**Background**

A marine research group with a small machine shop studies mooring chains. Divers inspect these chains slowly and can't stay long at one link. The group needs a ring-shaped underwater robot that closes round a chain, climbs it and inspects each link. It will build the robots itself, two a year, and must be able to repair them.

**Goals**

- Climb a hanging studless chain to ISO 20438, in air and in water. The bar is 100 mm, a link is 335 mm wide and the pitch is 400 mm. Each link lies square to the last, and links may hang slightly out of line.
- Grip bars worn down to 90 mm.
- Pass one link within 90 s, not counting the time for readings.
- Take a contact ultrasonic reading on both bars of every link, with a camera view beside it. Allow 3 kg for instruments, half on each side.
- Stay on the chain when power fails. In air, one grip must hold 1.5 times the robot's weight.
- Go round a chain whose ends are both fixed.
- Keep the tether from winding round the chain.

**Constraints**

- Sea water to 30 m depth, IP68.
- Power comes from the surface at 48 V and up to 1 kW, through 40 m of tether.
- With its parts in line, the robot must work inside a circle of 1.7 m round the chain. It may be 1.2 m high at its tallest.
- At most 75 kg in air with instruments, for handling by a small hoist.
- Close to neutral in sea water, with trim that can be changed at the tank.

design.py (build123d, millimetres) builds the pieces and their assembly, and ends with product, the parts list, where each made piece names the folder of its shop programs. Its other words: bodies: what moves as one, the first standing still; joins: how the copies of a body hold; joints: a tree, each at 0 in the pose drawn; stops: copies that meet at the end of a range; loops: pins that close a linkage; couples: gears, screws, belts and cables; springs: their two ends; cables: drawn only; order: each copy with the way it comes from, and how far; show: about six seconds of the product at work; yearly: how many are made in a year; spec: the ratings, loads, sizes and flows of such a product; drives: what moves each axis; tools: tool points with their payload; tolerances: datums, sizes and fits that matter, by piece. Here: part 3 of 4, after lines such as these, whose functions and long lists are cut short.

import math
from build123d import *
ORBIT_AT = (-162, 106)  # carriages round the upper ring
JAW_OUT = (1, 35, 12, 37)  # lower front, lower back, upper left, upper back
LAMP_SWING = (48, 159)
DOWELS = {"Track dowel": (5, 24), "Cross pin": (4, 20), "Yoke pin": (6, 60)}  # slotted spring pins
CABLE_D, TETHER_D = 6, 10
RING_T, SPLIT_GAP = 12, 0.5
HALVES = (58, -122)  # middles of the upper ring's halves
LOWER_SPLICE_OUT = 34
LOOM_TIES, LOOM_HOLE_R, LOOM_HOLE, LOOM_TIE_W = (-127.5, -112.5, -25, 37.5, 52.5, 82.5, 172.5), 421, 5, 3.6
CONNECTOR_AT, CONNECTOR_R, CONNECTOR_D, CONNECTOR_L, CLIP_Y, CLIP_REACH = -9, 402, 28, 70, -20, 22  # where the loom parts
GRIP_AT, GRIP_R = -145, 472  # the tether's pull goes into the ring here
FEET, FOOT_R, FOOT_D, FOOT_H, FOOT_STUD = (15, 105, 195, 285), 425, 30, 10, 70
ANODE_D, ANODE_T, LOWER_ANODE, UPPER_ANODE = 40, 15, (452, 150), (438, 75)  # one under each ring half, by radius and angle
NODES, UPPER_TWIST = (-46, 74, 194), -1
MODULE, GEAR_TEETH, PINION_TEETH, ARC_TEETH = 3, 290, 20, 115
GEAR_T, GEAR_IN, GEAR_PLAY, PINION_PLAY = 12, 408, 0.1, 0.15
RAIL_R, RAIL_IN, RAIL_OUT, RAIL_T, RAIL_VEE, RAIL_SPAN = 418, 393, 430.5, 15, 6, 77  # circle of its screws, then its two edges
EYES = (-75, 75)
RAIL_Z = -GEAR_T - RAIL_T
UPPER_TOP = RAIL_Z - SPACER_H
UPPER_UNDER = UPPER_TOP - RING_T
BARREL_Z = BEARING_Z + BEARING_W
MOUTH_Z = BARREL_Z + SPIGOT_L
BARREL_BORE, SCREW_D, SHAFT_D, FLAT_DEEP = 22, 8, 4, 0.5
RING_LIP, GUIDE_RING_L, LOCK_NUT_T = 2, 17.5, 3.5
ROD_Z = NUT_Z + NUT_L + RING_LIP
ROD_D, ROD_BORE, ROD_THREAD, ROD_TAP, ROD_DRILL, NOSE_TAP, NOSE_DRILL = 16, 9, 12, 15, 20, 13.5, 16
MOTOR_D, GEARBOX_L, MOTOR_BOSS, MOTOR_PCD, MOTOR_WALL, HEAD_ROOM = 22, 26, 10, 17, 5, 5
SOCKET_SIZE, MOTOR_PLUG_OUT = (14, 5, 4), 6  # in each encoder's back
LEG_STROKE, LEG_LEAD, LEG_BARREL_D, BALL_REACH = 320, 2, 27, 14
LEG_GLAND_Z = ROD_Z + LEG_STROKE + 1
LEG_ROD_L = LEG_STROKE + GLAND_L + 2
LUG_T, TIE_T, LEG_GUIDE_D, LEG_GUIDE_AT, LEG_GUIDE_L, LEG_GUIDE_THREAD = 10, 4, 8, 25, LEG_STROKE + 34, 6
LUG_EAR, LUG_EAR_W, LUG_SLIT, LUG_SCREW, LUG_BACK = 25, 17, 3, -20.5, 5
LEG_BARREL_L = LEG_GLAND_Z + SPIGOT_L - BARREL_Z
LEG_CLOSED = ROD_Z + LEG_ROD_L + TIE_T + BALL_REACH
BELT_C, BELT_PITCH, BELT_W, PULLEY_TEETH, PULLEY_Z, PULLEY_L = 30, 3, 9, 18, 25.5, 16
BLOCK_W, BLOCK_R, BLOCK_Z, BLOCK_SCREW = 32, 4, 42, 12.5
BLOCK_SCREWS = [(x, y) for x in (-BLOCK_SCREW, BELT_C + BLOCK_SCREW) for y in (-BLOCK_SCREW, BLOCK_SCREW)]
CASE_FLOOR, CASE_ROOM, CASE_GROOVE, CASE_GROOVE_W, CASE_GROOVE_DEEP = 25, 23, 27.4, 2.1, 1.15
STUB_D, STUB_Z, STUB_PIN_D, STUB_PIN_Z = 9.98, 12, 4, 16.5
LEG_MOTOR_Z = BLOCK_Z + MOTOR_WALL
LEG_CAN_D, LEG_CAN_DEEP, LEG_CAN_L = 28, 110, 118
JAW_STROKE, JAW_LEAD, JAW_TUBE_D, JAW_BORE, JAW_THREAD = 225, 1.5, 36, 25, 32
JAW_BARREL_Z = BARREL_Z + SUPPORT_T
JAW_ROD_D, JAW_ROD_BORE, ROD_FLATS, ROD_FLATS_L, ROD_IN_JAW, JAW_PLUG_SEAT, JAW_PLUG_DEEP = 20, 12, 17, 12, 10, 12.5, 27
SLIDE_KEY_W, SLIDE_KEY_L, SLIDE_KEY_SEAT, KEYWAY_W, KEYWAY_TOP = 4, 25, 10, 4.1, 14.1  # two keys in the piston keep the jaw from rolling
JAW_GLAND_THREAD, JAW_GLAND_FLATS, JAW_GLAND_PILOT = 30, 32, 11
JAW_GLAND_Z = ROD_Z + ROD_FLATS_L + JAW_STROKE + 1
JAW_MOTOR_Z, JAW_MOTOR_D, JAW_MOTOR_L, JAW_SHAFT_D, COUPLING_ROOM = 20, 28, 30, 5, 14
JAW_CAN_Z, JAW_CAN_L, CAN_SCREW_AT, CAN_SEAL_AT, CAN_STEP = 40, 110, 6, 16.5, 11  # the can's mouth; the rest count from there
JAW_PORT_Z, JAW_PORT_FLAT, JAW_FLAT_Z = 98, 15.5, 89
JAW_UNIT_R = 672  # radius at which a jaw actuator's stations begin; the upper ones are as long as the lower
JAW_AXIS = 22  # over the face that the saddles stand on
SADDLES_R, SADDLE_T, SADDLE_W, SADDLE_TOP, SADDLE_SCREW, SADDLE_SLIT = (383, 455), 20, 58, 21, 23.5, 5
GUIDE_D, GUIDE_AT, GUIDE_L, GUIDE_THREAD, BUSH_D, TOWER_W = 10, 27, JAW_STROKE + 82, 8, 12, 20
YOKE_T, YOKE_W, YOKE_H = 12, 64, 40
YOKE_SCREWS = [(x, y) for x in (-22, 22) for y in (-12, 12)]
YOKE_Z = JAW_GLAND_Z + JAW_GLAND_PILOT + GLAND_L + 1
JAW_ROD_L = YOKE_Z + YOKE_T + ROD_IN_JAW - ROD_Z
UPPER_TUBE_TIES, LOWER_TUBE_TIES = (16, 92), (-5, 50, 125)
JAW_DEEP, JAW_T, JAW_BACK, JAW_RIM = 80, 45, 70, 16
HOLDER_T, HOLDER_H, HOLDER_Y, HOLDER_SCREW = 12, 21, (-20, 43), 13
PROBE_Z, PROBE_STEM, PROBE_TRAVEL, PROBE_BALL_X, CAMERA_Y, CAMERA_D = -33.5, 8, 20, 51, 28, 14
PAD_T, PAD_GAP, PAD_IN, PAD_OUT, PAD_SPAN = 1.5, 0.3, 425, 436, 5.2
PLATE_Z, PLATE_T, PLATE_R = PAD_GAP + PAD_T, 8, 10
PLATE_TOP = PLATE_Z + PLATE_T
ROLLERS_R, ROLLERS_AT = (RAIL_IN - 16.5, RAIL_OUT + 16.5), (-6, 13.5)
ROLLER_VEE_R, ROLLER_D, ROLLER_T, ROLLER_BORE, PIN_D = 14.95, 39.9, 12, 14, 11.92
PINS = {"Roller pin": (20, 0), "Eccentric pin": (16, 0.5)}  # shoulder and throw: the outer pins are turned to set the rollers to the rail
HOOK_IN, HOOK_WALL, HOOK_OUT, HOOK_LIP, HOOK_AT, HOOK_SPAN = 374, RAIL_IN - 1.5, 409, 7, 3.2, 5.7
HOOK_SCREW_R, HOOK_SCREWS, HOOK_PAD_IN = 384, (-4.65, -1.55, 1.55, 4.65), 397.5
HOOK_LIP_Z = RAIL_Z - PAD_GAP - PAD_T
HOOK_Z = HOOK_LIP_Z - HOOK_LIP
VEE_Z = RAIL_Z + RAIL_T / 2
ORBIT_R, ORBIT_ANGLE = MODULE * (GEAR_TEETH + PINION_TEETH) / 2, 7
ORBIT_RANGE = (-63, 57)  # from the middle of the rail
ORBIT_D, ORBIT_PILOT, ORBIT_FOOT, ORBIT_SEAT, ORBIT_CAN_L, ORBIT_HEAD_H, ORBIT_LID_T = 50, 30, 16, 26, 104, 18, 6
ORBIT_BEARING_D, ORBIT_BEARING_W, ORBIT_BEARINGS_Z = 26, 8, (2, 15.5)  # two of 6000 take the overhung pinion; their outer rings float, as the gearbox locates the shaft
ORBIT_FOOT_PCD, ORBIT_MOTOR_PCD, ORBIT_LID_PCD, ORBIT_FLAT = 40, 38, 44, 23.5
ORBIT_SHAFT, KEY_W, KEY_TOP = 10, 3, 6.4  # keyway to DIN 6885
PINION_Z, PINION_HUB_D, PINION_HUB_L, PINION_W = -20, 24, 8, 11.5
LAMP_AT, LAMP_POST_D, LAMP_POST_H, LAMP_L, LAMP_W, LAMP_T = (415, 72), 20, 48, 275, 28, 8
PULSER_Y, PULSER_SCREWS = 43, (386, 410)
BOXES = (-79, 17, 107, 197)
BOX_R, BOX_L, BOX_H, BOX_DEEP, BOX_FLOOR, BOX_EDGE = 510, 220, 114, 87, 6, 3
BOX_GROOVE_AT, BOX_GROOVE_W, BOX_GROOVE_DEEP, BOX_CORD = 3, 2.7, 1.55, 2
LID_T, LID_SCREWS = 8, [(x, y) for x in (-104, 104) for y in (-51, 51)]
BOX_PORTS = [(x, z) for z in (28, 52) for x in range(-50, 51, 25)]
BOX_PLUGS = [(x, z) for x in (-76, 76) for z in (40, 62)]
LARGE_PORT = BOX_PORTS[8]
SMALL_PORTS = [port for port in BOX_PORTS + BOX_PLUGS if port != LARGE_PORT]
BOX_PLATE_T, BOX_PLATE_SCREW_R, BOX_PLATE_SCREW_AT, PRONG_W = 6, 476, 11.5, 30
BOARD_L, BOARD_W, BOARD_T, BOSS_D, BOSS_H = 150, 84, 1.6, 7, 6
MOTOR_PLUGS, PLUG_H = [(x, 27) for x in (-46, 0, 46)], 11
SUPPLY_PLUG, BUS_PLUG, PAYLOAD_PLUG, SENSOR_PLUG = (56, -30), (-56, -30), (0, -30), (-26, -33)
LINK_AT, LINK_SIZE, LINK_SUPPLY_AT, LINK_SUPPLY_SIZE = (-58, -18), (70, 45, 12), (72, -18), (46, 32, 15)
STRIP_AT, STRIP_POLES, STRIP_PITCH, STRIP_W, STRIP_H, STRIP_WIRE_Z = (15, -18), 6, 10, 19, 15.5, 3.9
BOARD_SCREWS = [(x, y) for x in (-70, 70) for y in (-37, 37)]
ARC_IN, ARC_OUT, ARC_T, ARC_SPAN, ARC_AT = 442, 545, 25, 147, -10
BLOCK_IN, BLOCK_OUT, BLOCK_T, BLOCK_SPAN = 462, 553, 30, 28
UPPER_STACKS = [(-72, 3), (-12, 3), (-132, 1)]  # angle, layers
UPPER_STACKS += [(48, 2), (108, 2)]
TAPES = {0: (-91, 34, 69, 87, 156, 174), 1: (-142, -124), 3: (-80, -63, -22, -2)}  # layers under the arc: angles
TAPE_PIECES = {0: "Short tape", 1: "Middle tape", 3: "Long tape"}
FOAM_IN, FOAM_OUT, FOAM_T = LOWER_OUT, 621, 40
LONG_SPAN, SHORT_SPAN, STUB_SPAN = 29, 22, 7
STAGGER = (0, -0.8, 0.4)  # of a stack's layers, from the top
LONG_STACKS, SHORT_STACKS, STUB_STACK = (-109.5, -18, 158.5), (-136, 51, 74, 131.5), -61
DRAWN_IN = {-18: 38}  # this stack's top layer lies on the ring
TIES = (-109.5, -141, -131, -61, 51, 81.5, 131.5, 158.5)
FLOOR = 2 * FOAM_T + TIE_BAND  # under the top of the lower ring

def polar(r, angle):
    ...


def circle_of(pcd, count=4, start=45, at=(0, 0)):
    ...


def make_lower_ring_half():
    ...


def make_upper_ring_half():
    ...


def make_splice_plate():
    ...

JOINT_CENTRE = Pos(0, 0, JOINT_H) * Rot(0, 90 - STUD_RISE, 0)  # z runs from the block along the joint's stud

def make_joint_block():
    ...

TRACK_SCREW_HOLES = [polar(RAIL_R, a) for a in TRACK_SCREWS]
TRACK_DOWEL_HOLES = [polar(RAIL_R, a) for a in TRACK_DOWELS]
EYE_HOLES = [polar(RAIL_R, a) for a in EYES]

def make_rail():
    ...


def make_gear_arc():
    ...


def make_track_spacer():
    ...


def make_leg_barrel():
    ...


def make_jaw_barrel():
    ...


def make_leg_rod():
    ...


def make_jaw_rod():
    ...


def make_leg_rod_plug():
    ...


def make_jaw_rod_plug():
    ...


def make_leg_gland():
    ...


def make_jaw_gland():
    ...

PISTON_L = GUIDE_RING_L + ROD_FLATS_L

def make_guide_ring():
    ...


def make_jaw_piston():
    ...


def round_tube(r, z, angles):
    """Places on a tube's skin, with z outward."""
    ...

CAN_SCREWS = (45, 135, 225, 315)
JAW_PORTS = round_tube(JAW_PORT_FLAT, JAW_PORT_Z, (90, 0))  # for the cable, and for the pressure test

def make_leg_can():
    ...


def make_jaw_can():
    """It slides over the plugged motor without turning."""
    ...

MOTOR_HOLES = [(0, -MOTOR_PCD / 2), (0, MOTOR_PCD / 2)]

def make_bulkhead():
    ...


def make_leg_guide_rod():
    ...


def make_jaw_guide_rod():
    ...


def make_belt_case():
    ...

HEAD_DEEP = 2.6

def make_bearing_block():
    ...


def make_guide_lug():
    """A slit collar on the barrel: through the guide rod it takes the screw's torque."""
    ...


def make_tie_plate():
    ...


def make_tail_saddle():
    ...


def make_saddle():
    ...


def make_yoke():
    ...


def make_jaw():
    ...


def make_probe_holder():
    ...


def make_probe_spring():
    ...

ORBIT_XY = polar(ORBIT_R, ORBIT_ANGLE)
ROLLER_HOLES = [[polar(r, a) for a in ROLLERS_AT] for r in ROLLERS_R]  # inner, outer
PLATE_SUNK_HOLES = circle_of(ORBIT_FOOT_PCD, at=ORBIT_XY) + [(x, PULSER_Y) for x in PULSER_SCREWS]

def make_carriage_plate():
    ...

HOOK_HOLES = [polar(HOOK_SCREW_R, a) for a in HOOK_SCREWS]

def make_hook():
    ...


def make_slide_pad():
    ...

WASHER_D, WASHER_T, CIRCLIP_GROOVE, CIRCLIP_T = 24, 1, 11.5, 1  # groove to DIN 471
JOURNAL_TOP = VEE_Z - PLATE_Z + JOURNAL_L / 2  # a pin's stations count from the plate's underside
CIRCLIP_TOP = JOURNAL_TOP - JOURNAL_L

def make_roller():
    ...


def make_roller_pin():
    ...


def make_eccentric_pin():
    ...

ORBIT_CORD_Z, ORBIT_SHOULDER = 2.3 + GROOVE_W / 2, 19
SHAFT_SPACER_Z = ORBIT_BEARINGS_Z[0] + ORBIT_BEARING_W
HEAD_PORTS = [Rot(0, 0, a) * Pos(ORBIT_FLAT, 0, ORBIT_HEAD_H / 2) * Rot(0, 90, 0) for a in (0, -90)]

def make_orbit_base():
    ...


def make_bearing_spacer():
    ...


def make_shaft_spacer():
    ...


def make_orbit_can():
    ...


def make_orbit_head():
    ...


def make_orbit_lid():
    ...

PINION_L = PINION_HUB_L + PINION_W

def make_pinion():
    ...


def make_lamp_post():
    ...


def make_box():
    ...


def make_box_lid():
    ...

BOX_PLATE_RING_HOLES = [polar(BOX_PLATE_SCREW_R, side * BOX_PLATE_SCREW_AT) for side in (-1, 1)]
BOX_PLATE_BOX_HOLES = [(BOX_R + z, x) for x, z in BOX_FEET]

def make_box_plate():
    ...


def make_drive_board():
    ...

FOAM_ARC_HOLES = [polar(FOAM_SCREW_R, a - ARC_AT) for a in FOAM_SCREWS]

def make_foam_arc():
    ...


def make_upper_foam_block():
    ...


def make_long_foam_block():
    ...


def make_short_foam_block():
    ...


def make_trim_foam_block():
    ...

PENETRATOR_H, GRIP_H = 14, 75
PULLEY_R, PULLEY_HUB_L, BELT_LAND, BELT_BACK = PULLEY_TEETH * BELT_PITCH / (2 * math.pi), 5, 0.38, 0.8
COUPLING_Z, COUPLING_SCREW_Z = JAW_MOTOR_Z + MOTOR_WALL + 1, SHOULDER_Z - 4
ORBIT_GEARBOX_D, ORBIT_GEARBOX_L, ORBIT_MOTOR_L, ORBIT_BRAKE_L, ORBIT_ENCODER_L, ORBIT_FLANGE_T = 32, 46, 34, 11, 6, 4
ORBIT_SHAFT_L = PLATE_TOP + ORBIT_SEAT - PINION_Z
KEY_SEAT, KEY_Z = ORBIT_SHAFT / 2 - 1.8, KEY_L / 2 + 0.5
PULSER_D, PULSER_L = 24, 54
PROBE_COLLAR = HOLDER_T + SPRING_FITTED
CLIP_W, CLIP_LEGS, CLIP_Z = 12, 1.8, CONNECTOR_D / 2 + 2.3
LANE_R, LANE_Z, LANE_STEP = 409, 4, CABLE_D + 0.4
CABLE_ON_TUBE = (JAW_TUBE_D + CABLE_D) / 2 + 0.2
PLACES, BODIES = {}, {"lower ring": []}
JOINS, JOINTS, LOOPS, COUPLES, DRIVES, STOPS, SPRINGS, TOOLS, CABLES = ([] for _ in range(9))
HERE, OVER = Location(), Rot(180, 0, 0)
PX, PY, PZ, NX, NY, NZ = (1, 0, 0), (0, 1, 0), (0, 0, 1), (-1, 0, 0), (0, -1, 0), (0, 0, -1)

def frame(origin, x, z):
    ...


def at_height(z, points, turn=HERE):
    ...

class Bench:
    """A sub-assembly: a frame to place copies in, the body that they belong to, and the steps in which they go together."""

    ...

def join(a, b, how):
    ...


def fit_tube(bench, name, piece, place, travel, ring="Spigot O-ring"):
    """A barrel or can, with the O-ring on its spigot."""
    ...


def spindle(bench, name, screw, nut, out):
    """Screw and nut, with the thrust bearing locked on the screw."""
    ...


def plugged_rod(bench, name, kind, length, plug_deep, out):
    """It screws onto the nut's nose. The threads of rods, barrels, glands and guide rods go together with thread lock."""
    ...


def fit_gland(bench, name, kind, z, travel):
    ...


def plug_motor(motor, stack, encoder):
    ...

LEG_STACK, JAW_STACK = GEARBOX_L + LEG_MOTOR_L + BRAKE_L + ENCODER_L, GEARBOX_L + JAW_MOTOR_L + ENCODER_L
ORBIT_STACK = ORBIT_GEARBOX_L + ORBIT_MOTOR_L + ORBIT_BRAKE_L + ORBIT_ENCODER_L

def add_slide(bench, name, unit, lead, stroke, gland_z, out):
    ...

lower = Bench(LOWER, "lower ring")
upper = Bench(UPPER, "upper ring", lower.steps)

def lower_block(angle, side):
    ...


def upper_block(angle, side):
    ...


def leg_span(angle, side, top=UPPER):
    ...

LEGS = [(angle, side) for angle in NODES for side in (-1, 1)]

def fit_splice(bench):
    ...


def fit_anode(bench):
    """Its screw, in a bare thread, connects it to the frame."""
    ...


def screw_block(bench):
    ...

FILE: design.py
def jaw_unit(bench, name, out, upright):
    """A jaw on its actuator, in a frame with z toward the chain and y away from the plate that carries it."""
    unit, rod = bench.aside(), f"{name} rod"
    bulkhead = unit.fit("Bulkhead")
    unit.fit("Jaw tube O-ring", Pos(0, 0, JAW_CAN_Z - CAN_SEAL_AT), NZ, 8)
    motor = unit.at(Pos(0, 0, JAW_MOTOR_Z))
    parts = [motor.place("Jaw gearbox"), motor.place("Jaw motor shaft", HERE, f"{name} screw"), motor.place("Jaw motor"), motor.place("Jaw encoder")]
    unit.put(parts, NZ, 40)
    motor.fit("Motor screw, thread lock", at_height(MOTOR_WALL, MOTOR_HOLES), PZ, 60)
    group, screw = spindle(unit, name, "Lead screw", "Lead nut", out)
    group.fit("Coupling", Pos(0, 0, COUPLING_Z), NZ, 12)
    group.fit("Small set screw, thread lock", frame((0, JAW_SHAFT_D / 2 - FLAT_DEEP + 4, COUPLING_SCREW_Z), PX, PY), PY, 8)
    unit.take(f"{name} spindle", group, PZ, 55)
    unit.fit("Support ring", Pos(0, 0, BARREL_Z), PZ, JAW_STROKE + 30)
    piston = unit.aside(Pos(0, 0, ROD_Z - GUIDE_RING_L + out), rod)
    piston.fit("Jaw piston")
    for a in (0, 180):
        piston.at(Rot(0, 0, a)).fit("Slide key", Pos(SLIDE_KEY_SEAT, 0, PISTON_L / 2), PX, 6)
    unit.take(f"{name} piston", piston, PZ, JAW_STROKE - out + 40)
    unit.take(f"{name} plugged rod", plugged_rod(unit, name, "Jaw", JAW_ROD_L, JAW_PLUG_DEEP, out), PZ, JAW_STROKE - out + 20)
    barrel = fit_tube(unit, f"{name} barrel", "Jaw barrel", Pos(0, 0, JAW_BARREL_Z), JAW_ROD_L + out + 25, "Jaw spigot O-ring")
    fit_gland(unit, name, "Jaw", JAW_GLAND_Z + JAW_GLAND_PILOT, out + 60)
    yoke = unit.at(Pos(0, 0, YOKE_Z + out), rod)
    plate = yoke.fit("Yoke", HERE, PZ, 25)
    join(yoke.fit("Yoke pin", frame((-DOWELS["Yoke pin"][1] / 2, 0, YOKE_T / 2), PY, PX), PX, YOKE_W), plate, "press")
    yoke.fit("Jaw guide rod", Pos(0, GUIDE_AT), NZ, 20)
    jaw = yoke.at(frame((0, 0, YOKE_T), PZ, PY if upright else NY))
    jaw.fit("Jaw", HERE, PX, 20)
    yoke.fit("Yoke screw", at_height(0, YOKE_SCREWS, OVER), NZ, 30)
    front, rear = (JAW_UNIT_R - r - SADDLE_T / 2 for r in SADDLES_R)
    group = unit.aside(Pos(0, 0, front))
    saddle = group.fit("Saddle")
    join(group.fit("Guide bush", Pos(0, GUIDE_AT), PZ, SADDLE_T + 2), saddle, "press")
    group.fit("Small set screw, thread lock", frame((0, GUIDE_AT + TOWER_W / 2, SADDLE_T / 2), PX, PY), PY, 8)
    unit.take(f"{name} saddle", group, NZ, front + JAW_CAN_L)
    join(saddle, barrel, "clamp")
    join(unit.fit("Tail saddle", Pos(0, 0, rear), NZ, rear + JAW_CAN_L), barrel, "clamp")
    plug_motor(motor, JAW_STACK, parts[-1])
    tail = unit.at(frame((0, 0, JAW_CAN_Z), PY if upright else PX, NZ))  # with its test plug on top
    can = tail.fit("Jaw can", HERE, PZ, JAW_CAN_L)
    for place in round_tube(JAW_TUBE_D / 2, CAN_SCREW_AT, CAN_SCREWS):
        tail.at(place).fit("Can screw, thread lock", HERE, PZ, 10)
    for piece, place in zip(("Penetrator", "Port plug"), JAW_PORTS if upright else JAW_PORTS[::-1]):
        tail.at(place).fit(piece, HERE, PZ, 12)
    for z, tube in zip(UPPER_TUBE_TIES, (can, barrel)) if upright else zip(LOWER_TUBE_TIES, (can, bulkhead, barrel)):
        join(unit.fit("Tube tie", Pos(0, 0, z), in_place="tied"), tube, "tie")
    add_slide(unit, name, screw, JAW_LEAD, JAW_STROKE, JAW_GLAND_Z, out)
    DRIVES.append({"joint": name, "by": parts[:2], "rated": 1000, "peak": 2000, "speed": 15})
    return unit, jaw


def fit_jaw_unit(bench, name, unit):
    bench.take(name, unit, PY, 100)
    bench.fit("Saddle screw", [frame((side * SADDLE_SCREW, SADDLE_TOP, JAW_UNIT_R - r), PX, PY) for r in SADDLES_R for side in (-1, 1)], PY, 80)

def fit_leg(number, angle, side):
    """A leg from its universal joint on the lower ring to its ball, in a frame with z along it and the motor toward x."""
    name, block, span = f"leg {number}", lower.at(lower_block(angle, side) * JOINT_CENTRE), leg_span(angle, side)
    foot, stud, pitch = block.where.position, Vector(block.way(*PZ)), Vector(block.way(*PY))
    yaw = span.cross(pitch).normalized()
    length, rod, inward = span.length, f"{name} rod", -side
    out = length - LEG_CLOSED
    seat, cross = Bench(frame(foot, pitch, -stud), "lower ring", lower.steps), Bench(frame(foot, yaw, yaw.cross(pitch)), f"{name} cross")
    leg = Bench(frame(foot, yaw, span), name, lower.steps)
    seat.put([seat.place("Stud fork"), cross.place("Joint cross"), leg.place("Bored fork")], NZ, 15)
    fork = BODIES[name][-1]
    join(leg.fit("Boot", HERE, PZ, 35), fork, "press")
    seat.joint(f"{name} pitch", "hinge", cross.body, axis=PX)  # universal and ball joints swing only as far as the six legs take them
    cross.joint(f"{name} yaw", "hinge", name, axis=PX)

    unit = leg.aside()
    unit.fit("Bearing block")
    motor = unit.at(Pos(BELT_C, 0, LEG_MOTOR_Z) * Rot(0, 180, 0))
    parts = [motor.place("Leg gearbox"), motor.place("Leg motor shaft", HERE, f"{name} motor"), motor.place("Leg motor"), motor.place("Leg brake"), motor.place("Leg encoder")]
    unit.put(parts, PZ, 50)
    motor.fit("Motor screw, thread lock", at_height(MOTOR_WALL - HEAD_DEEP, MOTOR_HOLES), PZ, 12)
    group, screw = spindle(unit, name, "Ball screw", "Ball nut", out)
    unit.take(f"{name} spindle", group, PZ, 50)
    group, shafts = unit.aside(Pos(0, 0, PULLEY_Z)), ((0, f"{name} screw"), (BELT_C, f"{name} motor"))
    pulleys = [group.place("Pulley", Pos(x, 0), body) for x, body in shafts]
    group.put(pulleys)
    belt = group.fit("Belt", Pos(0, 0, (PULLEY_HUB_L + PULLEY_L) / 2), in_place="wound")  # endless, and looped over the loose pulleys
    unit.take(f"{name} belt drive", group, NZ, 20)
    for x, body in shafts:
        unit.fit("Small set screw, thread lock", frame((x, SHAFT_D / 2 - FLAT_DEEP + 4, PULLEY_Z + PULLEY_HUB_L / 2), PX, PY), PY, 8, body)
    case = unit.aside()
    case.fit("Belt case")
    case.fit("Case O-ring", Pos(0, 0, BLOCK_Z - CASE_GROOVE_DEEP / 2), PZ, 4)
    unit.take(f"{name} case", case, NZ, 20)
    unit.fit("Case screw", at_height(MOUTH_Z, BLOCK_SCREWS), PZ, 45)
    plug_motor(motor, LEG_STACK, parts[-1])
    fit_tube(unit, f"{name} can", "Leg can", Pos(BELT_C, 0, BARREL_Z), 110)  # it turns round its cable, which the penetrator grips afterwards
    unit.fit("Penetrator", Pos(BELT_C, 0, BARREL_Z + LEG_CAN_L), PZ, 12)
    unit.fit("Guide ring", Pos(0, 0, ROD_Z - GUIDE_RING_L + out), PZ, LEG_STROKE - out + 40, rod)
    unit.take(f"{name} plugged rod", plugged_rod(unit, name, "Leg", LEG_ROD_L, ROD_DRILL, out), PZ, LEG_STROKE - out + 20)
    barrel = fit_tube(unit, f"{name} barrel", "Leg barrel", Pos(0, 0, BARREL_Z), LEG_ROD_L + out + 25)
    guide = Rot(0, 0, 90 * inward)
    lug = unit.at(Pos(0, 0, BARREL_Z + LEG_BARREL_L - LUG_BACK - LUG_T) * guide)
    join(lug.fit("Guide lug", HERE, PZ, out + 30), barrel, "clamp")
    lug.fit("Lug screw", frame((LUG_SCREW, LUG_EAR_W / 2, LUG_T / 2), PX, PY), PY, 20)
    fit_gland(unit, name, "Leg", LEG_GLAND_Z, out + 30)
    tie = unit.at(Pos(0, 0, length - BALL_REACH - TIE_T) * guide, rod)
    group = tie.aside()
    group.fit("Tie plate")
    group.fit("Leg guide rod", Pos(LEG_GUIDE_AT, 0), NZ, 20)
    group.fit("Guide nut", Pos(LEG_GUIDE_AT, 0, TIE_T), PZ, 15)
    tie.take(f"{name} guide", group, PZ, LEG_GUIDE_L + 10)
    leg.take(name, unit, PZ, 15)
    join(leg.fit("Cross pin", frame((0, -DOWELS["Cross pin"][1] / 2, STUB_PIN_Z), PX, PY), PY, 25), fork, "press")

    add_slide(unit, name, screw, LEG_LEAD, LEG_STROKE, LEG_GLAND_Z, out)
    unit.joint(f"{name} motor", "hinge", f"{name} motor", (BELT_C, 0, LEG_MOTOR_Z))
    COUPLES.append({"follows": f"{name} motor", "drive": f"{name} screw", "between": pulleys[::-1], "belt": belt})
    DRIVES.append({"joint": name, "by": parts[:2], "rated": 1000, "peak": 2000, "speed": 20, "brake": True})
    if number == 1:
        unit.at(body=rod).joint("upper ring", "ball", "upper ring", (0, 0, length))
    else:
        LOOPS.append({"between": [rod, "upper ring"], "type": "ball", "at": unit.point(0, 0, length), "axis": unit.way(*PZ)})
    end, head = leg.at(Pos(0, 0, length), rod), upper.at(upper_block(angle, side))
    socket = end.place("Ball socket")
    end.put([socket, head.place("Ball stud", JOINT_CENTRE * OVER)], PZ, 20)
    join(end.fit("Boot", OVER, PZ, 50), socket, "press")
    head.at(JOINT_CENTRE).put([head.place("Joint block")], NZ, 15)
    return leg


def fit_probe(jaw, name):
    """Probe and camera under an upper jaw."""
    holder = jaw.fit("Probe holder", HERE, NZ, 10)
    jaw.fit("Holder screw, thread lock", at_height(-JAW_T / 2 - HOLDER_H, [(HOLDER_T / 2, side * HOLDER_SCREW) for side in (-1, 1)], OVER), NZ, 35)
    jaw.fit("Camera", frame((0, CAMERA_Y, PROBE_Z), PY, PX), PX, 30)
    jaw.fit("Camera screw", frame((HOLDER_T / 2, HOLDER_Y[1], PROBE_Z), PX, PY), PY, 12)
    probe = jaw.aside(frame((0, 0, PROBE_Z), PY, PX), name)
    parts = [probe.place("Probe stem"), probe.place("Probe head", Pos(0, 0, PROBE_BALL_X), f"{name} head")]
    probe.put(parts)
    spring = probe.fit("Probe spring", Pos(0, 0, HOLDER_T), NZ, 55)
    jaw.take(name, probe, PX, 30)
    nut = jaw.at(frame((0, 0, PROBE_Z), PY, NX), name).fit("Probe nut, thread lock", HERE, PZ, 10)
    jaw.joint(name, "slide", name, (HOLDER_T / 2, 0, PROBE_Z), PX, range=[-PROBE_TRAVEL, 0])
    probe.joint(f"{name} gimbal", "ball", f"{name} head", (0, 0, PROBE_BALL_X), range=[-25, 25], slack=True)
    STOPS.extend([{"joint": name, "at": 0, "between": [nut, holder]}, {"joint": name, "at": -PROBE_TRAVEL, "between": [parts[0], holder]}])
    SPRINGS.append({"copy": spring, "from": [jaw.body, probe.point(0, 0, HOLDER_T)], "to": [name, probe.point(0, 0, PROBE_COLLAR)]})
    TOOLS.append({"on": parts[1], "at": probe.point(0, 0, PROBE_BALL_X + 6), "payload_kg": 1.5})  # the allowance for instruments, which the holder and not the probe's face would carry
    return probe


def fit_carriage(number, angle, half, gear):
    name = f"carriage {number}"
    car = upper.aside(Rot(0, 0, angle), name)
    plate, pins = car.fit("Carriage plate", Pos(0, 0, PLATE_Z)), sum(ROLLER_HOLES, [])
    join(car.fit("Slide pad", Rot(0, 0, HOOK_AT) * Pos(0, 0, PAD_GAP), NZ, 5), plate, "glue")
    for k, (r, a) in enumerate([(r, a) for r in ROLLERS_R for a in ROLLERS_AT], 1):
        wheel, group, outer = f"{name} roller {k}", car.aside(Rot(0, 0, a) * Pos(r, 0, PLATE_Z) * Rot(0, 0, 90)), r > RAIL_R
        group.fit("Eccentric pin" if outer else "Roller pin")
        journal = group.at(Pos(PINS["Eccentric pin"][1] * outer, 0))
        roller = journal.aside(Pos(0, 0, VEE_Z - PLATE_Z), wheel)
        disc = roller.fit("Roller")
        join(roller.fit("Roller bush", Pos(0, 0, -ROLLER_T / 2), NZ, ROLLER_T + 2), disc, "press")
        if not outer:
            journal.fit("Roller washer", Pos(0, 0, JOURNAL_TOP - WASHER_T), NZ, 20)
        journal.take(f"{wheel} with bush", roller, NZ, 20)
        if outer:
            journal.fit("Roller washer", Pos(0, 0, CIRCLIP_TOP), NZ, 6)
        journal.fit("Circlip", Pos(0, 0, CIRCLIP_TOP - CIRCLIP_T), NZ, 6)
        car.take(wheel, group, NZ, 25)
        roller.at(body=name).joint(wheel, "hinge", wheel)
    car.fit("Roller nut", at_height(PLATE_TOP, pins), PZ, 15)
    drive, shaft = Pos(*ORBIT_XY, PLATE_TOP), f"{name} pinion"
    group = car.aside(drive)
    base = group.fit("Orbit base")
    join(group.fit("Shaft seal", OVER, NZ, 12), base, "press")
    group.fit("Can O-ring", Pos(0, 0, ORBIT_FOOT + ORBIT_CORD_Z), PZ, 10)
    car.take(f"{name} base", group, PZ, 10)
    car.fit("Pulser", Pos(sum(PULSER_SCREWS) / 2, PULSER_Y, PLATE_TOP), PZ, 10)
    car.fit("Carriage screw", at_height(PLATE_Z, PLATE_SUNK_HOLES, OVER), NZ, 20)
    gap = (HALVES[0] + 90 - sum(ROLLERS_AT) / 2 - angle + 180) % 360 - 180  # it runs on from between the rails
    upper.take(name, car, PZ, 60, turn={"at": upper.point(0, 0, 0), "axis": upper.way(*PZ), "angle": gap})

    car = upper.at(Rot(0, 0, angle), name)
    seat = car.at(Rot(0, 0, HOOK_AT))
    group = seat.aside()
    hook = group.fit("Hook")
    join(group.fit("Slide pad", Pos(HOOK_PAD_IN - PAD_IN, 0, HOOK_LIP_Z), PZ, 35), hook, "glue")
    seat.take(f"{name} hook", group, path=seat.path((-70, 0, 0), (0, 0, 300)))
    seat.fit("Hook screw", at_height(HOOK_Z, HOOK_HOLES, OVER), path=seat.path((0, 0, -47), (-50, 0, 0), (0, 0, 350)))
    arm = car.at(frame((JAW_UNIT_R, 0, PLATE_TOP + JAW_AXIS), NY, NX))
    unit, jaw = jaw_unit(arm, f"upper jaw {number}", JAW_OUT[number + 1], True)
    fit_probe(jaw, f"probe {number}")
    fit_jaw_unit(arm, f"upper jaw {number}", unit)

    tooth = 360 / PINION_TEETH
    spin = ((angle + ORBIT_ANGLE - half) * GEAR_TEETH / PINION_TEETH) % tooth + ORBIT_ANGLE - tooth / 2
    group = car.aside(Pos(*ORBIT_XY, PINION_Z) * Rot(0, 0, spin), shaft)
    pinion = group.fit("Pinion")
    group.fit("Key", Pos(KEY_SEAT, 0, KEY_Z), PZ, PINION_L)
    car.at(Rot(0, 0, ORBIT_ANGLE)).take(shaft, group, PX, 70)
    motor = car.at(drive * Pos(0, 0, ORBIT_SEAT) * OVER)
    parts = [motor.place("Orbit gearbox"), group.place("Orbit shaft"), motor.place("Orbit motor"), motor.place("Orbit brake"), motor.place("Orbit encoder")]
    # Bearings and spacers are stacked on a ring anvil, which backs the inner rings. A stud in the shaft's centre thread draws it in to its shoulder,
    # so no force passes balls or gears. The motor then slides into the base with its bearings, and comes out the same way.
    bench, rings = car.aside(drive), []
    for z in ORBIT_BEARINGS_Z:
        if rings:
            bench.fit("Shaft spacer", Pos(0, 0, SHAFT_SPACER_Z), PZ, 10, shaft)
            bench.fit("Bearing spacer", Pos(0, 0, SHAFT_SPACER_Z), PZ, 10)
        rings.append(bench.place("Shaft bearing inner ring", Pos(0, 0, z), shaft))
        bench.put([rings[-1], bench.place("Shaft bearing outer ring", Pos(0, 0, z))], PZ, 10)
    bench.put(parts, PZ, ORBIT_SHAFT_L)
    for inner in rings:
        join(inner, parts[1], "press")  # seats js5, up to 0.011 tight; drawn at the nominal size
    car.take(f"{name} motor", bench, PZ, ORBIT_SHAFT_L + 5)
    Bench(group.where, shaft, car.steps).fit("Set screw, thread lock", frame((KEY_SEAT + KEY_W + 5, 0, PINION_HUB_L / 2), PY, PX), PX, 8)
    can = car.at(drive)
    can.fit("Orbit screw, thread lock", at_height(ORBIT_SEAT + ORBIT_FLANGE_T, circle_of(ORBIT_MOTOR_PCD, start=0)), PZ, 15)
    can.fit("Orbit can", Pos(0, 0, ORBIT_FOOT), PZ, ORBIT_CAN_L + 5)
    head = can.at(Pos(0, 0, ORBIT_FOOT + ORBIT_CAN_L))
    group = head.aside()
    group.fit("Orbit head")
    group.fit("Can O-ring", Pos(0, 0, -ORBIT_CORD_Z), NZ, 10)
    head.take(f"{name} head", group, PZ, 15)
    for port in HEAD_PORTS:
        head.at(port).fit("Penetrator", HERE, PZ, 12)
    plug_motor(motor, ORBIT_STACK, parts[-1])
    head.fit("Head O-ring", Pos(0, 0, ORBIT_HEAD_H - CASE_GROOVE_DEEP / 2), PZ, 4)
    head.fit("Orbit lid", Pos(0, 0, ORBIT_HEAD_H), PZ, 10)
    head.fit("Cap screw", at_height(ORBIT_HEAD_H + ORBIT_LID_T, circle_of(ORBIT_LID_PCD)), PZ, 15)

    lamp = car.at(Pos(*LAMP_AT, PLATE_TOP) * Rot(0, 0, LAMP_SWING[number - 1]))
    lamp.fit("Lamp post", HERE, PZ, 10)
    lamp.fit("Lamp", Pos(0, 0, LAMP_POST_H), PZ, 10)
    lamp.fit("Lamp screw", Pos(0, 0, LAMP_POST_H + LAMP_T - 4), PZ, 65)

    upper.joint(f"orbit {number}", "hinge", name, (0, 0, VEE_Z), range=[half + end - angle for end in ORBIT_RANGE])
    car.joint(shaft, "hinge", shaft, (*ORBIT_XY, PLATE_TOP + ORBIT_BEARINGS_Z[0] + ORBIT_BEARING_W / 2))
    COUPLES.append({"follows": shaft, "drive": f"orbit {number}", "ratio": GEAR_TEETH / PINION_TEETH, "between": [pinion, gear]})
    DRIVES.append({"joint": f"orbit {number}", "by": parts[:2], "rated": 100, "peak": 200, "speed": 14, "brake": True})
    return car, head, arm, jaw, lamp


def fit_box(number, angle, cables):
    """An open box; cables says which of its small ports are in use."""
    seat = lower.at(Rot(0, 0, angle))
    unit = seat.aside()
    box = unit.at(frame((BOX_R, 0, BOX_PLATE_T + BOX_H / 2), PY, PX))
    shell = box.fit("Box")
    top = lambda points: [frame((x, BOX_H / 2, z), PX, PY) for x, z in points]
    box.fit("Penetrator", top(cables), PY, 12)
    box.fit("Tether penetrator" if number == 1 else "Large port plug", top([LARGE_PORT]), PY, 12)
    spare = [port for port in SMALL_PORTS if port not in cables]
    if number == 1:
        box.fit("Depth sensor", top([spare.pop()]), PY, 12)
        for piece, at in (("Link computer", LINK_AT), ("Link supply", LINK_SUPPLY_AT), ("Terminal strip", STRIP_AT)):
            join(box.fit(piece, Pos(*at, BOX_FLOOR), PZ, BOX_DEEP), shell, "glue")  # on a pad of double-sided tape
    box.fit("Port plug", top(spare), PY, 12)
    unit.fit("Box plate", HERE, NZ, 10)
    unit.fit("Box screw", at_height(0, BOX_PLATE_BOX_HOLES, OVER), NZ, 20)
    seat.take(f"box {number}", unit, PZ, 20)
    seat.fit("Plate screw", at_height(BOX_PLATE_T, BOX_PLATE_RING_HOLES), PZ, 20)
    return box


def close_box(number, box):
    """Once the cables are laid: the board is plugged in with its lid beside the box."""
    box.fit("Lid O-ring", Pos(0, 0, BOX_DEEP - BOX_GROOVE_DEEP / 2), PZ, 5)
    lid = box.aside(Pos(0, 0, BOX_DEEP))
    lid.fit("Box lid")
    board = lid.at(Pos(0, 0, -BOSS_H) * Rot(0, 180, 0))
    board.fit("Drive board", HERE, PZ, 10)
    board.fit("Board screw", at_height(BOARD_T, BOARD_SCREWS), PZ, 12)
    box.take(f"lid {number}", lid, PZ, 30)
    box.fit("Lid screw", at_height(BOX_DEEP + LID_T, LID_SCREWS), PZ, 20)


def fit_foam_stack(bench, piece, turns, thick, top):
    """Layers of foam, glued one under another."""
    stack = bench.aside()
    layers = [stack.fit(piece, turn * Pos(0, 0, top - thick * k), NZ if k > 1 else None, 10) for k, turn in enumerate(turns, 1)]
    for a, b in zip(layers, layers[1:]):
        join(a, b, "glue")
    return stack, layers


# ---------------------------------------------------------------- lower ring, with its jaws, boxes and legs
lower_halves = [lower.fit("Lower ring half", Pos(0, 0, -RING_T)), lower.fit("Lower ring half", Rot(0, 0, 180) * Pos(0, 0, -RING_T), NY, 20)]
for a, side in LEGS:
    lower.fit("Joint block", lower_block(a, side), PZ, 20)
    screw_block(lower.at(lower_block(a, side)))
for a in (0, 180):
    fit_splice(lower.at(Rot(0, 0, a) * Pos(LOWER_SPLICE_OUT, 0, -RING_T) * OVER))
    fit_anode(lower.at(Rot(0, 0, a) * Pos(*polar(*LOWER_ANODE), -RING_T) * OVER))
for k, a in enumerate(FEET, 1):
    foot = lower.aside(Rot(0, 0, a) * Pos(FOOT_R, 0))
    foot.fit("Foot", Pos(0, 0, -FLOOR))
    foot.fit("Foot nut", Pos(0, 0, -RING_T) * OVER, PZ, 25)
    lower.take(f"foot {k}", foot, NZ, 15)
lower_arms = [lower.at(Rot(0, 0, a) * frame((JAW_UNIT_R, 0, -RING_T - JAW_AXIS), PY, NX)) for a in (-90, 90)]
for k, arm in enumerate(lower_arms, 1):
    fit_jaw_unit(arm, f"lower jaw {k}", jaw_unit(arm, f"lower jaw {k}", JAW_OUT[k - 1], False)[0])
PORTS_IN_USE = [(0, 1, 2, 3, 4, 5, 6, 7, 9), (0, 2, 4, 5, 9), (0, 2, 4, 5, 9), (0, 2, 4, 5, 9)]
boxes = [fit_box(k, a, [BOX_PORTS[n] for n in used]) for k, (a, used) in enumerate(zip(BOXES, PORTS_IN_USE), 1)]
legs = [fit_leg(k, a, side) for k, (a, side) in enumerate(LEGS, 1)]

# ---------------------------------------------------------------- upper ring, with its track, foam and carriages
ring = upper.aside()
for k, a in enumerate(HALVES):
    ring.at(Rot(0, 0, a - 90)).fit("Upper ring half", Pos(0, 0, UPPER_UNDER), PY if k else None, 20)
for a in HALVES:
    fit_splice(ring.at(Rot(0, 0, a + 90) * Pos(0, 0, UPPER_TOP)))
    fit_anode(ring.at(Rot(0, 0, a - 90) * Pos(*polar(*UPPER_ANODE), UPPER_UNDER) * OVER))
upper.take("upper ring", ring, PZ, 60)
for a, side in LEGS:
    screw_block(upper.at(upper_block(a, side)))
rails, gears, arcs = [], [], []
for k, a in enumerate(HALVES, 1):
    half = upper.at(Rot(0, 0, a))
    half.fit("Track spacer", at_height(UPPER_TOP, TRACK_SCREW_HOLES + EYE_HOLES), PZ, 10)
    rails.append(half.fit("Rail", Pos(0, 0, RAIL_Z), PZ, 10))
    gears.append(half.fit("Gear arc", Pos(0, 0, -GEAR_T), PZ, 10))
    for dowel in half.fit("Track dowel", at_height(-GEAR_T - DOWELS["Track dowel"][1] / 2, TRACK_DOWEL_HOLES), PZ, 30):
        join(dowel, rails[-1], "press")
    half.fit("Track screw", at_height(0, TRACK_SCREW_HOLES), PZ, 70)
    foam = half.at(Rot(0, 0, ARC_AT) * Pos(0, 0, UPPER_TOP))
    arcs.append(foam.fit("Foam arc", HERE, PZ, 70))
    foam.fit("Foam screw, thread lock", at_height(ARC_T, FOAM_ARC_HOLES), PZ, 40)


def arc_at(angle):
    return arcs[abs((angle - HALVES[0] - ARC_AT + 180) % 360 - 180) > 90]


for k, (a, count) in enumerate(UPPER_STACKS, 1):
    seat = upper.at(Rot(0, 0, a))
    stack, layers = fit_foam_stack(seat, "Upper foam block", [HERE] * count, BLOCK_T, UPPER_TOP)
    seat.take(f"upper foam {k}", stack, PX, 80)
    join(layers[0], arc_at(a), "glue")
for count, piece in TAPE_PIECES.items():
    for a in TAPES[count]:
        join(upper.fit(piece, Rot(0, 0, a) * Pos(0, 0, UPPER_TOP), in_place="wound"), arc_at(a), "glue")
carriages = [fit_carriage(k, a, half, gear) for k, (a, half, gear) in enumerate(zip(ORBIT_AT, HALVES[::-1], gears[::-1]), 1)]
upper.fit("Eye bolt", [Rot(0, 0, half + a) * Pos(RAIL_R, 0, -GEAR_T) for half in HALVES for a in EYES], PZ, 60)

# ---------------------------------------------------------------- foam round the lower ring
for piece, span, angles in (("Long foam block", LONG_SPAN, LONG_STACKS), ("Short foam block", SHORT_SPAN, SHORT_STACKS), ("Trim foam block", STUB_SPAN, [STUB_STACK])):
    for a in angles:
        seat, drawn_in = lower.at(Rot(0, 0, a)), DRAWN_IN.get(a, 0)
        stack, layers = fit_foam_stack(seat, piece, [Rot(0, 0, turn) * Pos(-drawn_in * (k == 0), 0) for k, turn in enumerate(STAGGER)], FOAM_T, FOAM_T)
        seat.take(f"foam at {a}", stack, PX, 120)
        for b in [a] if drawn_in else [b for b in TIES if abs(b - a) < span / 2]:
            tie = lower.fit("Drawn-in foam tie" if drawn_in else "Foam tie", Rot(0, 0, b), in_place="tied")
            join(tie, layers[0], "tie")
            join(tie, lower_halves[b % 360 > 180], "tie")

# ---------------------------------------------------------------- what holds the cables
for a in LOOM_TIES:
    join(lower.fit("Loom tie", Rot(0, 0, a), in_place="tied"), lower_halves[a % 360 > 180], "tie")
connector = lower.at(Rot(0, 0, CONNECTOR_AT) * Pos(CONNECTOR_R, 0))
clipped = connector.aside()
join(clipped.fit("Loom socket", frame((0, 0, CLIP_Z), PX, NY)), clipped.fit("P-clip", Pos(0, CLIP_Y), PY, 30), "clamp")
connector.take("loom socket", clipped, PZ, 15)
connector.fit("Clip screw", Pos(CLIP_REACH, CLIP_Y, CLIP_LEGS), PZ, 15)
connector.fit("Loom plug", frame((0, 0, CLIP_Z), PX, PY), PY, 20)
grip = lower.at(Rot(0, 0, GRIP_AT) * Pos(GRIP_R, 0))
grip.fit("Tether grip", HERE, PZ, 15)
for k, box in enumerate(boxes, 1):
    close_box(k, box)


# ================================================================ cables
MOUTH = PENETRATOR_H + 2


def cable(*stretches, d=CABLE_D, finish="black rubber"):
    CABLES.append({"d": d, "finish": finish, "through": [point for stretch in stretches for point in stretch]})


def backward(points):
    return [[body, at, [-v for v in way]] for body, at, way in points[::-1]]


def lane(number, start, end):
    """Along the inner edge of the lower ring, in a bundle three cables wide."""
    count, way = math.ceil(abs(end - start) / 20), 1 if end > start else -1
    r, z = LANE_R - LANE_STEP * (number % 3), LANE_Z + LANE_STEP * (number // 3)
    return [lower.round(r, start + (end - start) * k / max(count, 1), z, along=way) for k in range(count + 1)]


PORT_PLUGS = {0: MOTOR_PLUGS[2], 2: MOTOR_PLUGS[1], 4: MOTOR_PLUGS[0], 5: SUPPLY_PLUG, 9: BUS_PLUG}
STRIP_PORTS, TETHER_ENTRY = (5, 1, 6, 7, 3, 8, 9), BOX_PORTS.index(LARGE_PORT)  # of box 1: the tether, and the supply and data cables of the other boxes


def on_board(number, plug):
    """A plug's mouth. The board hangs under the lid, turned over."""
    return boxes[number].via((-plug[0], plug[1], BOX_DEEP - BOSS_H - BOARD_T - PLUG_H), NZ)


def on_strip(share, side):
    """Where a cable's cores fan out to the terminal strip: a share of its length along it, over or under it."""
    x = STRIP_AT[0] + (share - 0.5) * (STRIP_POLES - 1) * STRIP_PITCH
    return boxes[0].via((x, STRIP_AT[1] + side * STRIP_W / 2, BOX_FLOOR + STRIP_WIRE_Z), (0, side, 0))


def on_link(x):
    return boxes[0].via((LINK_AT[0] + x, LINK_AT[1], BOX_FLOOR + LINK_SIZE[2]), PZ)


def at_port(number, port):
    x, z = BOX_PORTS[port]
    return boxes[number].via((x, BOX_H / 2 - 10, z), PY)


def into_port(number, port, plug):
    """With a service loop, so that the lid lies beside the box while the board is plugged in."""
    (x, z), side = BOX_PORTS[port], 1 if plug[0] <= 0 else -1
    if plug[1] > 0:
        loop = [((20 * side - plug[0], 22, 46), (side, -0.4, -0.4)), ((x + 38 * side, -8, 38), NY), ((x + 19 * side, -27, z + 4), (-side, 0, 0)), ((x, -8, z), PY)]
    else:
        loop = [((18 * side - plug[0], -30, 48), (side, 0.2, -0.2)), ((x + 46 * side, -8, 46), PY), ((x + 23 * side, 16, z), (-side, 0.2, 0))]
    return [on_board(number, plug), *(boxes[number].via(*point) for point in loop), at_port(number, port)]


def with_slack(start, end, by):
    """A lead in box 1, in a loop by that point."""
    return [start, boxes[0].via(by, PX), *backward([end])]


def out_of_box(number, port, plug=None):
    x, z = BOX_PORTS[port]
    if number == 0 and port in STRIP_PORTS:
        inside = [on_strip(STRIP_PORTS.index(port) / (len(STRIP_PORTS) - 1), 1), at_port(0, port)]
    else:
        inside = into_port(number, port, plug or PORT_PLUGS[port])
    return inside + [boxes[number].via((x, BOX_H / 2 + MOUTH, z), PY)]


def over_box(number, port):
    """Over the box's back and down to the ring's inner edge; at box 4 to one side of the legs."""
    (x, z), seat = BOX_PORTS[port], lower.at(Rot(0, 0, BOXES[number]))
    far, top = z > 40, BOX_PLATE_T + BOX_H + MOUTH
    down = seat.via((LANE_R + 14 - 8 * far, 0.26 * x - 26, 90), (-0.45, 0, -1)) if number == 3 else seat.via((BOX_R - 32 - 8 * far, 0.4 * x, 85), (-0.25, 0, -1))
    return [seat.via((BOX_R - 2, 0.8 * x, top + 32 + 12 * far), NX), down]


def down_from_box(number, port, plug=None):
    return out_of_box(number, port, plug) + over_box(number, port)


def from_connector(track, side):
    """The tail of the loom's plug (side 1) or socket (side -1), into which the cables are moulded."""
    return [connector.via((LANE_STEP * (1 - track % 3), side * CONNECTOR_L, CLIP_Z + LANE_STEP * (track // 3 - 0.5)), (0, side, 0))]


def into_leg(number):
    """From beside the ring's inner edge, up along the motor's can and over into its top."""
    (angle, side), leg = LEGS[number - 1], legs[number - 1]
    top, beside = BARREL_Z + LEG_CAN_L, -42 * side
    return [lower.round(LANE_R - 30, angle + 3 * side, 48, along=0.4 * side, up=1), leg.via((BELT_C, beside, top - 20), PZ), leg.via((BELT_C, beside, top + MOUTH), PZ),
            leg.via((BELT_C, beside / 2, top + MOUTH + 21), (0, side, 0)), leg.via((BELT_C, 0, top + MOUTH), NZ),
            leg.via((BELT_C, 0, LEG_MOTOR_Z + LEG_STACK + MOTOR_PLUG_OUT), NZ)]


JAW_PORT = JAW_CAN_Z - JAW_PORT_Z


def into_jaw(arm):
    return [arm.via((JAW_PORT_FLAT + MOUTH, 0, JAW_PORT), NX), arm.via((JAW_PORT_FLAT - 9, 0, JAW_PORT), NX)]


def jaw_cores(arm):
    """Behind the motor 120 mm of loose cores lie coiled, so that it is plugged in with the can off; one turn of one is drawn"""
    turn = [arm.via((*polar(5, a), JAW_PORT - 5 + a / 90), (*polar(1, a + 90), 0.1)) for a in (90, 180, 270)]
    return into_jaw(arm)[1:] + turn + [arm.via((4, 0, JAW_MOTOR_Z - JAW_STACK - MOTOR_PLUG_OUT), PZ)]


def along_tube(arm, ties):
    return [arm.via((CABLE_ON_TUBE, 0, z), PZ) for z in (ties[0] - 3, ties[-1] + 3)]


# Electrics
# 48 V, 20 A: isolated 1 kW supply at the surface, set to 50 V, through its fuse, the stop button's contactor and 40 m of tether (2 x 4 mm2, 0.37 ohm; three data pairs;
#   aramid braid for 5 kN) to a terminal strip in box 1; from there to each board's fuse. A step at rated force draws 8 A and leaves 47 V; all legs at their peak, 17 A and 43.7 V.
# 5 V, 0.5 A: a converter on each drive board, for its encoders (0.1 A) and, through a 3.3 V regulator, its logic and the depth sensor (0.3 A at most).
# 5 V, 3 A: a converter of its own in box 1, on the payload output, for the link computer (0.4 A).
# Ethernet and the stop loop come down the tether to box 1, whose link computer starts the CAN bus. One data cable takes bus and loop to each other box,
#   and to boxes 3 and 4 Ethernet for the pulsers. The gate drivers' 12 V, 0.5 A is made from the stop loop.
# Each board has three MOSFET bridges, good for 4 A against a motor's 2.8 A peak, and three brake outputs. One cable to each motor carries its phases, brake, and RS-485 encoder.
#   Box 1: legs 1 and 6, lower jaw 1.   Box 2: legs 2, 3 and 4.   Box 3: orbit 2, upper jaw 2, lower jaw 2.   Box 4: orbit 1, upper jaw 1, leg 5.
#   A carriage's drive cable ends in the orbit motor's head, where the jaw's cores go on in a loop. Its payload cable feeds pulser, probe, camera and lamp.
# The five cables that cross the split beside box 2 part at one wet-mate connector.
for number, box, port, track in ((1, 0, 4, 0), (6, 0, 0, 2), (3, 1, 2, 2), (4, 1, 4, 5)):
    start, end = BOXES[box], (LEGS[number - 1][0] - BOXES[box] + 180) % 360 - 180 + BOXES[box]
    way = 1 if end > start else -1
    cable(down_from_box(box, port), lane(track, start + 12 * way, end - 9 * way), into_leg(number))
cable(down_from_box(3, 0), into_leg(5)[1:])
BEFORE_CONNECTOR, PAST_CONNECTOR = CONNECTOR_AT - 16, CONNECTOR_AT + 19
cable(down_from_box(1, 0), backward(from_connector(2, 1)))
cable(from_connector(2, -1), lane(2, BEFORE_CONNECTOR, NODES[0] + 9), into_leg(2))
for arm, box, port in zip(lower_arms, (0, 2), (2, 0)):
    x, z = BOX_PORTS[port]
    up = [arm.via((CABLE_ON_TUBE + 3, 0, JAW_UNIT_R - BOX_R - 12), PZ), arm.via((CABLE_ON_TUBE + 3, -22, JAW_UNIT_R - BOX_R + 10), NY), arm.via((CABLE_ON_TUBE + 3, -140, JAW_UNIT_R - BOX_R + 14), NY)]
    over = [boxes[box].via((x - 22, BOX_H / 2 + MOUTH + 26, z - 20), (1, 0, 1))]
    bend = [arm.via((x, 0, JAW_PORT + z), way) for x, z, way in ((52, -6, PX), (70, 12, PZ), (44, 30, NX))]
    cable(backward(into_jaw(arm)), bend, along_tube(arm, LOWER_TUBE_TIES), up, over, backward(out_of_box(box, port)))
    cable(jaw_cores(arm), d=1.2)
for port, far_port, track in zip((6, 9, 7, 5), (5, 9, 5, 9), (1, 4, 0, 3)):  # supply and data to boxes 2 and 3
    cable(down_from_box(0, port), lane(track, BOXES[0] + 12, BEFORE_CONNECTOR), backward(from_connector(track, -1)))
    box = 1 if track % 3 else 2
    cable(from_connector(track, 1), lane(track, PAST_CONNECTOR, BOXES[2] - 14) * (box == 2), backward(down_from_box(box, far_port)))

for port, far_port, track in zip((1, 3), (5, 9), (1, 4)):  # and to box 4
    cable(down_from_box(0, port), lane(track, BOXES[0] - 12, BOXES[3] + 14 - 360), backward(down_from_box(3, far_port)))
TETHER = [lower.round(LANE_R + 2, a, TETHER_D / 2 + 0.2, along=-1) for a in (BOXES[0] - 14, *LOOM_TIES[1::-1])]
TETHER += [lower.round(402, GRIP_AT + 5, -8, along=-1, up=-0.8), lower.round(436, GRIP_AT, -52, out=1), grip.via((0, 0, -RING_T - 6), PZ), grip.via((0, 0, GRIP_H + 3), PZ)]
TETHER += [lower.round(505, GRIP_AT - 1, 120, along=-0.4, out=1, up=0.5), lower.round(640, -164, 215, along=-0.5, out=1, up=0.1), lower.round(1000, -166, 160, out=1, up=-0.1),
           lower.round(1300, -172, 140, along=-0.5, out=1)]
jacket_end = boxes[0].via((LARGE_PORT[0], 25, LARGE_PORT[1]), PY)
cable([jacket_end], down_from_box(0, TETHER_ENTRY)[1:], TETHER, d=TETHER_D, finish="#8f7fae plastic")
cable(out_of_box(0, TETHER_ENTRY)[:1], [jacket_end], d=3.5)  # its cores
for share, plug, by in ((0.1, SUPPLY_PLUG, (-30, 20, 36)), (0.9, BUS_PLUG, (60, 20, 58))):
    cable(with_slack(on_board(0, plug), on_strip(share, -1), by), d=3)
for x, end in ((-20, at_port(0, 5)), (0, at_port(0, 3)), (20, jacket_end)):  # Ethernet pairs
    cable([on_link(x), end], d=2.5)
supply_in, supply_out = (boxes[0].via((LINK_SUPPLY_AT[0] + x, LINK_SUPPLY_AT[1], BOX_FLOOR + LINK_SUPPLY_SIZE[2]), PZ) for x in (15, -15))
cable(with_slack(on_board(0, PAYLOAD_PLUG), supply_in, (45, 15, 42)), d=3)
cable([supply_out, boxes[0].via((15, -24, 36), NX)], backward([on_link(28)]), d=3)  # the link computer's 5 V
cable([on_link(12), boxes[0].via((-26, -34, 32), (1, -0.6, 0))], backward([on_strip(0, -1)]), d=2)  # and its CAN pair
cable([on_board(0, SENSOR_PLUG), boxes[0].via((BOX_PLUGS[-1][0], BOX_H / 2 - 8, BOX_PLUGS[-1][1]), PY)], d=3)

TRUNKS = (  # service loops from the lower ring up to each carriage: box, lane, first and last angle on the ring, then x, y, z and way
    (3, 0, 178, 166, [((-290, 165, 70), (1, 0.1, 0.7)), ((-200, 45, 150), (0.1, -1, 0.3)), ((-175, -175, 170), (-0.4, -1, 0.1)), ((-320, -170, 250), (-1, 0.8, 0.7))]),
    (2, 1, 95, 78, [((210, 290, 65), (1, -1, 0.7)), ((265, 90, 210), (-0.3, -0.6, 1)), ((135, 180, 355), (-1, 0.9, 0.3))]),
)
TAIL_LOOPS = (  # on each carriage: the drive cable from the jaw's tube to the orbit motor, and the jaw's cable back
    ([((720, -64, 30), (1, -1.6, 0)), ((710, -160, 55), (-1, -0.5, 0.4)), ((570, -70, 120), (-0.4, 1, 0.2)), ((545, 26, 139), (-0.3, 1, 0))],
     [((530, -85, 130), (1, -0.8, -0.2)), ((695, -175, 62), (1, -0.1, -0.4)), ((745, -110, 36), (-0.1, 1, -0.1))]),
    ([((700, -30, 58), (1, -0.3, 1)), ((705, -30, 110), (-0.6, 0.2, 1)), ((620, 14, 137), (-1, 0.6, 0))],
     [((520, -30, 132), (1, -0.2, -0.1)), ((700, -47, 120), (1, -0.2, -0.3)), ((734, -64, 58), (-0.1, 0, -1))]),
)
for (car, head, arm, jaw, lamp), (box, track, first, last, loop), tail in zip(carriages, TRUNKS, TAIL_LOOPS):
    def trunk(port, k, plug=None):
        way = [lower.via((x, y, z + LANE_STEP * k), v) for (x, y, z), v in loop]
        return down_from_box(box, port, plug) + lane(track + 3 * k, first, last) + way + [car.via((345 + LANE_STEP * k, -118, -90), PZ), car.via((348 + LANE_STEP * k, -112, 0), PZ)]

    port_a, port_b = ([head.at(port).via((0, 0, z), NZ) for z in (MOUTH, -10)] for port in HEAD_PORTS)
    there, back = ([car.via(*point) for point in points] for points in tail)
    cable(trunk(2, 0), [car.via((395, -56, 42), (1, 0.6, 0)), car.via((470, -34, 36), PX)], backward(along_tube(arm, UPPER_TUBE_TIES)), there, port_a)
    cable(backward(port_b), back, into_jaw(arm))
    cable(jaw_cores(arm), d=1.2)
    cable(port_a[1:], [head.via((0, 0, ORBIT_SEAT + ORBIT_STACK + MOTOR_PLUG_OUT - ORBIT_FOOT - ORBIT_CAN_L), NZ)], d=1.2)
    pulser, top = sum(PULSER_SCREWS) / 2, PLATE_TOP + PULSER_D + 3
    cable(into_port(box, 2, MOTOR_PLUGS[0]), d=4)  # the jaw's cores of the drive cable
    cable(backward([at_port(box, 4)]), [boxes[box].via((62, 28, 40), PZ), at_port(box, 9)], d=2.5)  # Ethernet, from the payload cable to the data cable
    cable(trunk(4, 1, PAYLOAD_PLUG), [car.via((375, -50, 95), (0.3, 1, 0.2)), car.via((pulser, PULSER_Y, top + 12), NZ), car.via((pulser, PULSER_Y, top), NZ)])
    for y, lead in ((0, -4), (CAMERA_Y, 4)):
        start = car.via((pulser - PULSER_L / 2, PULSER_Y + lead, top - PULSER_D / 2), NX)
        slack = [car.via((352, 58 + lead, 5), (-0.2, 0.3, -1)), car.via((340, 62 + lead, -140), (-0.3, -1, -0.2)), jaw.via((-32, y, PROBE_Z - 40), PZ)]
        cable([start], slack, [jaw.via((x, y, PROBE_Z), PX) for x in (-16, -6)], d=2.5)
    cable([car.via((pulser + 14, PULSER_Y, top), PZ), car.via((pulser + 14, PULSER_Y + 4, top + 12), (0, 0.6, 1)), lamp.via((-12, 0, LAMP_POST_H), PZ)], d=2.5)


if __name__ == "__main__":
    assembly = Compound(children=[
        *(PLACES["Lower ring half"] * make_lower_ring_half()),  # Lower ring half
        *(PLACES["Upper ring half"] * make_upper_ring_half()),  # Upper ring half
        *(PLACES["Splice plate"] * make_splice_plate()),  # Splice plate
        *(PLACES["Joint block"] * make_joint_block()),  # Joint block
        *(PLACES["Rail"] * make_rail()),  # Rail
        *(PLACES["Gear arc"] * make_gear_arc()),  # Gear arc
        *(PLACES["Track spacer"] * make_track_spacer()),  # Track spacer
        *(PLACES["Belt case"] * make_belt_case()),  # Belt case
        *(PLACES["Bearing block"] * make_bearing_block()),  # Bearing block
        *(PLACES["Leg barrel"] * make_leg_barrel()),  # Leg barrel
        *(PLACES["Leg can"] * make_leg_can()),  # Leg can
        *(PLACES["Leg rod"] * make_leg_rod()),  # Leg rod
        *(PLACES["Leg rod plug"] * make_leg_rod_plug()),  # Leg rod plug
        *(PLACES["Leg guide rod"] * make_leg_guide_rod()),  # Leg guide rod
        *(PLACES["Guide lug"] * make_guide_lug()),  # Guide lug
        *(PLACES["Tie plate"] * make_tie_plate()),  # Tie plate
        *(PLACES["Leg gland"] * make_leg_gland()),  # Leg gland
        *(PLACES["Guide ring"] * make_guide_ring()),  # Guide ring
        *(PLACES["Bulkhead"] * make_bulkhead()),  # Bulkhead
        *(PLACES["Jaw barrel"] * make_jaw_barrel()),  # Jaw barrel
        *(PLACES["Jaw can"] * make_jaw_can()),  # Jaw can
        *(PLACES["Jaw rod"] * make_jaw_rod()),  # Jaw rod
        *(PLACES["Jaw rod plug"] * make_jaw_rod_plug()),  # Jaw rod plug
        *(PLACES["Jaw piston"] * make_jaw_piston()),  # Jaw piston
        *(PLACES["Jaw gland"] * make_jaw_gland()),  # Jaw gland
        *(PLACES["Jaw guide rod"] * make_jaw_guide_rod()),  # Jaw guide rod
        *(PLACES["Saddle"] * make_saddle()),  # Saddle
        *(PLACES["Tail saddle"] * make_tail_saddle()),  # Tail saddle
        *(PLACES["Yoke"] * make_yoke()),  # Yoke
        *(PLACES["Jaw"] * make_jaw()),  # Jaw
        *(PLACES["Probe holder"] * make_probe_holder()),  # Probe holder
        *(PLACES["Probe spring"] * make_probe_spring()),  # Probe spring
        *(PLACES["Carriage plate"] * make_carriage_plate()),  # Carriage plate
        *(PLACES["Hook"] * make_hook()),  # Hook
        *(PLACES["Slide pad"] * make_slide_pad()),  # Slide pad
        *(PLACES["Roller"] * make_roller()),  # Roller
        *(PLACES["Roller pin"] * make_roller_pin()),  # Roller pin
        *(PLACES["Eccentric pin"] * make_eccentric_pin()),  # Eccentric pin
        *(PLACES["Orbit base"] * make_orbit_base()),  # Orbit base
        *(PLACES["Bearing spacer"] * make_bearing_spacer()),  # Bearing spacer
        *(PLACES["Shaft spacer"] * make_shaft_spacer()),  # Shaft spacer
        *(PLACES["Orbit can"] * make_orbit_can()),  # Orbit can
        *(PLACES["Orbit head"] * make_orbit_head()),  # Orbit head
        *(PLACES["Orbit lid"] * make_orbit_lid()),  # Orbit lid
        *(PLACES["Pinion"] * make_pinion()),  # Pinion
        *(PLACES["Lamp post"] * make_lamp_post()),  # Lamp post
        *(PLACES["Box"] * make_box()),  # Box
        *(PLACES["Box lid"] * make_box_lid()),  # Box lid
        *(PLACES["Box plate"] * make_box_plate()),  # Box plate
        *(PLACES["Drive board"] * make_drive_board()),  # Drive board
        *(PLACES["Foam arc"] * make_foam_arc()),  # Foam arc
        *(PLACES["Upper foam block"] * make_upper_foam_block()),  # Upper foam block
        *(PLACES["Long foam block"] * make_long_foam_block()),  # Long foam block
        *(PLACES["Short foam block"] * make_short_foam_block()),  # Short foam block
        *(PLACES["Trim foam block"] * make_trim_foam_block()),  # Trim foam block
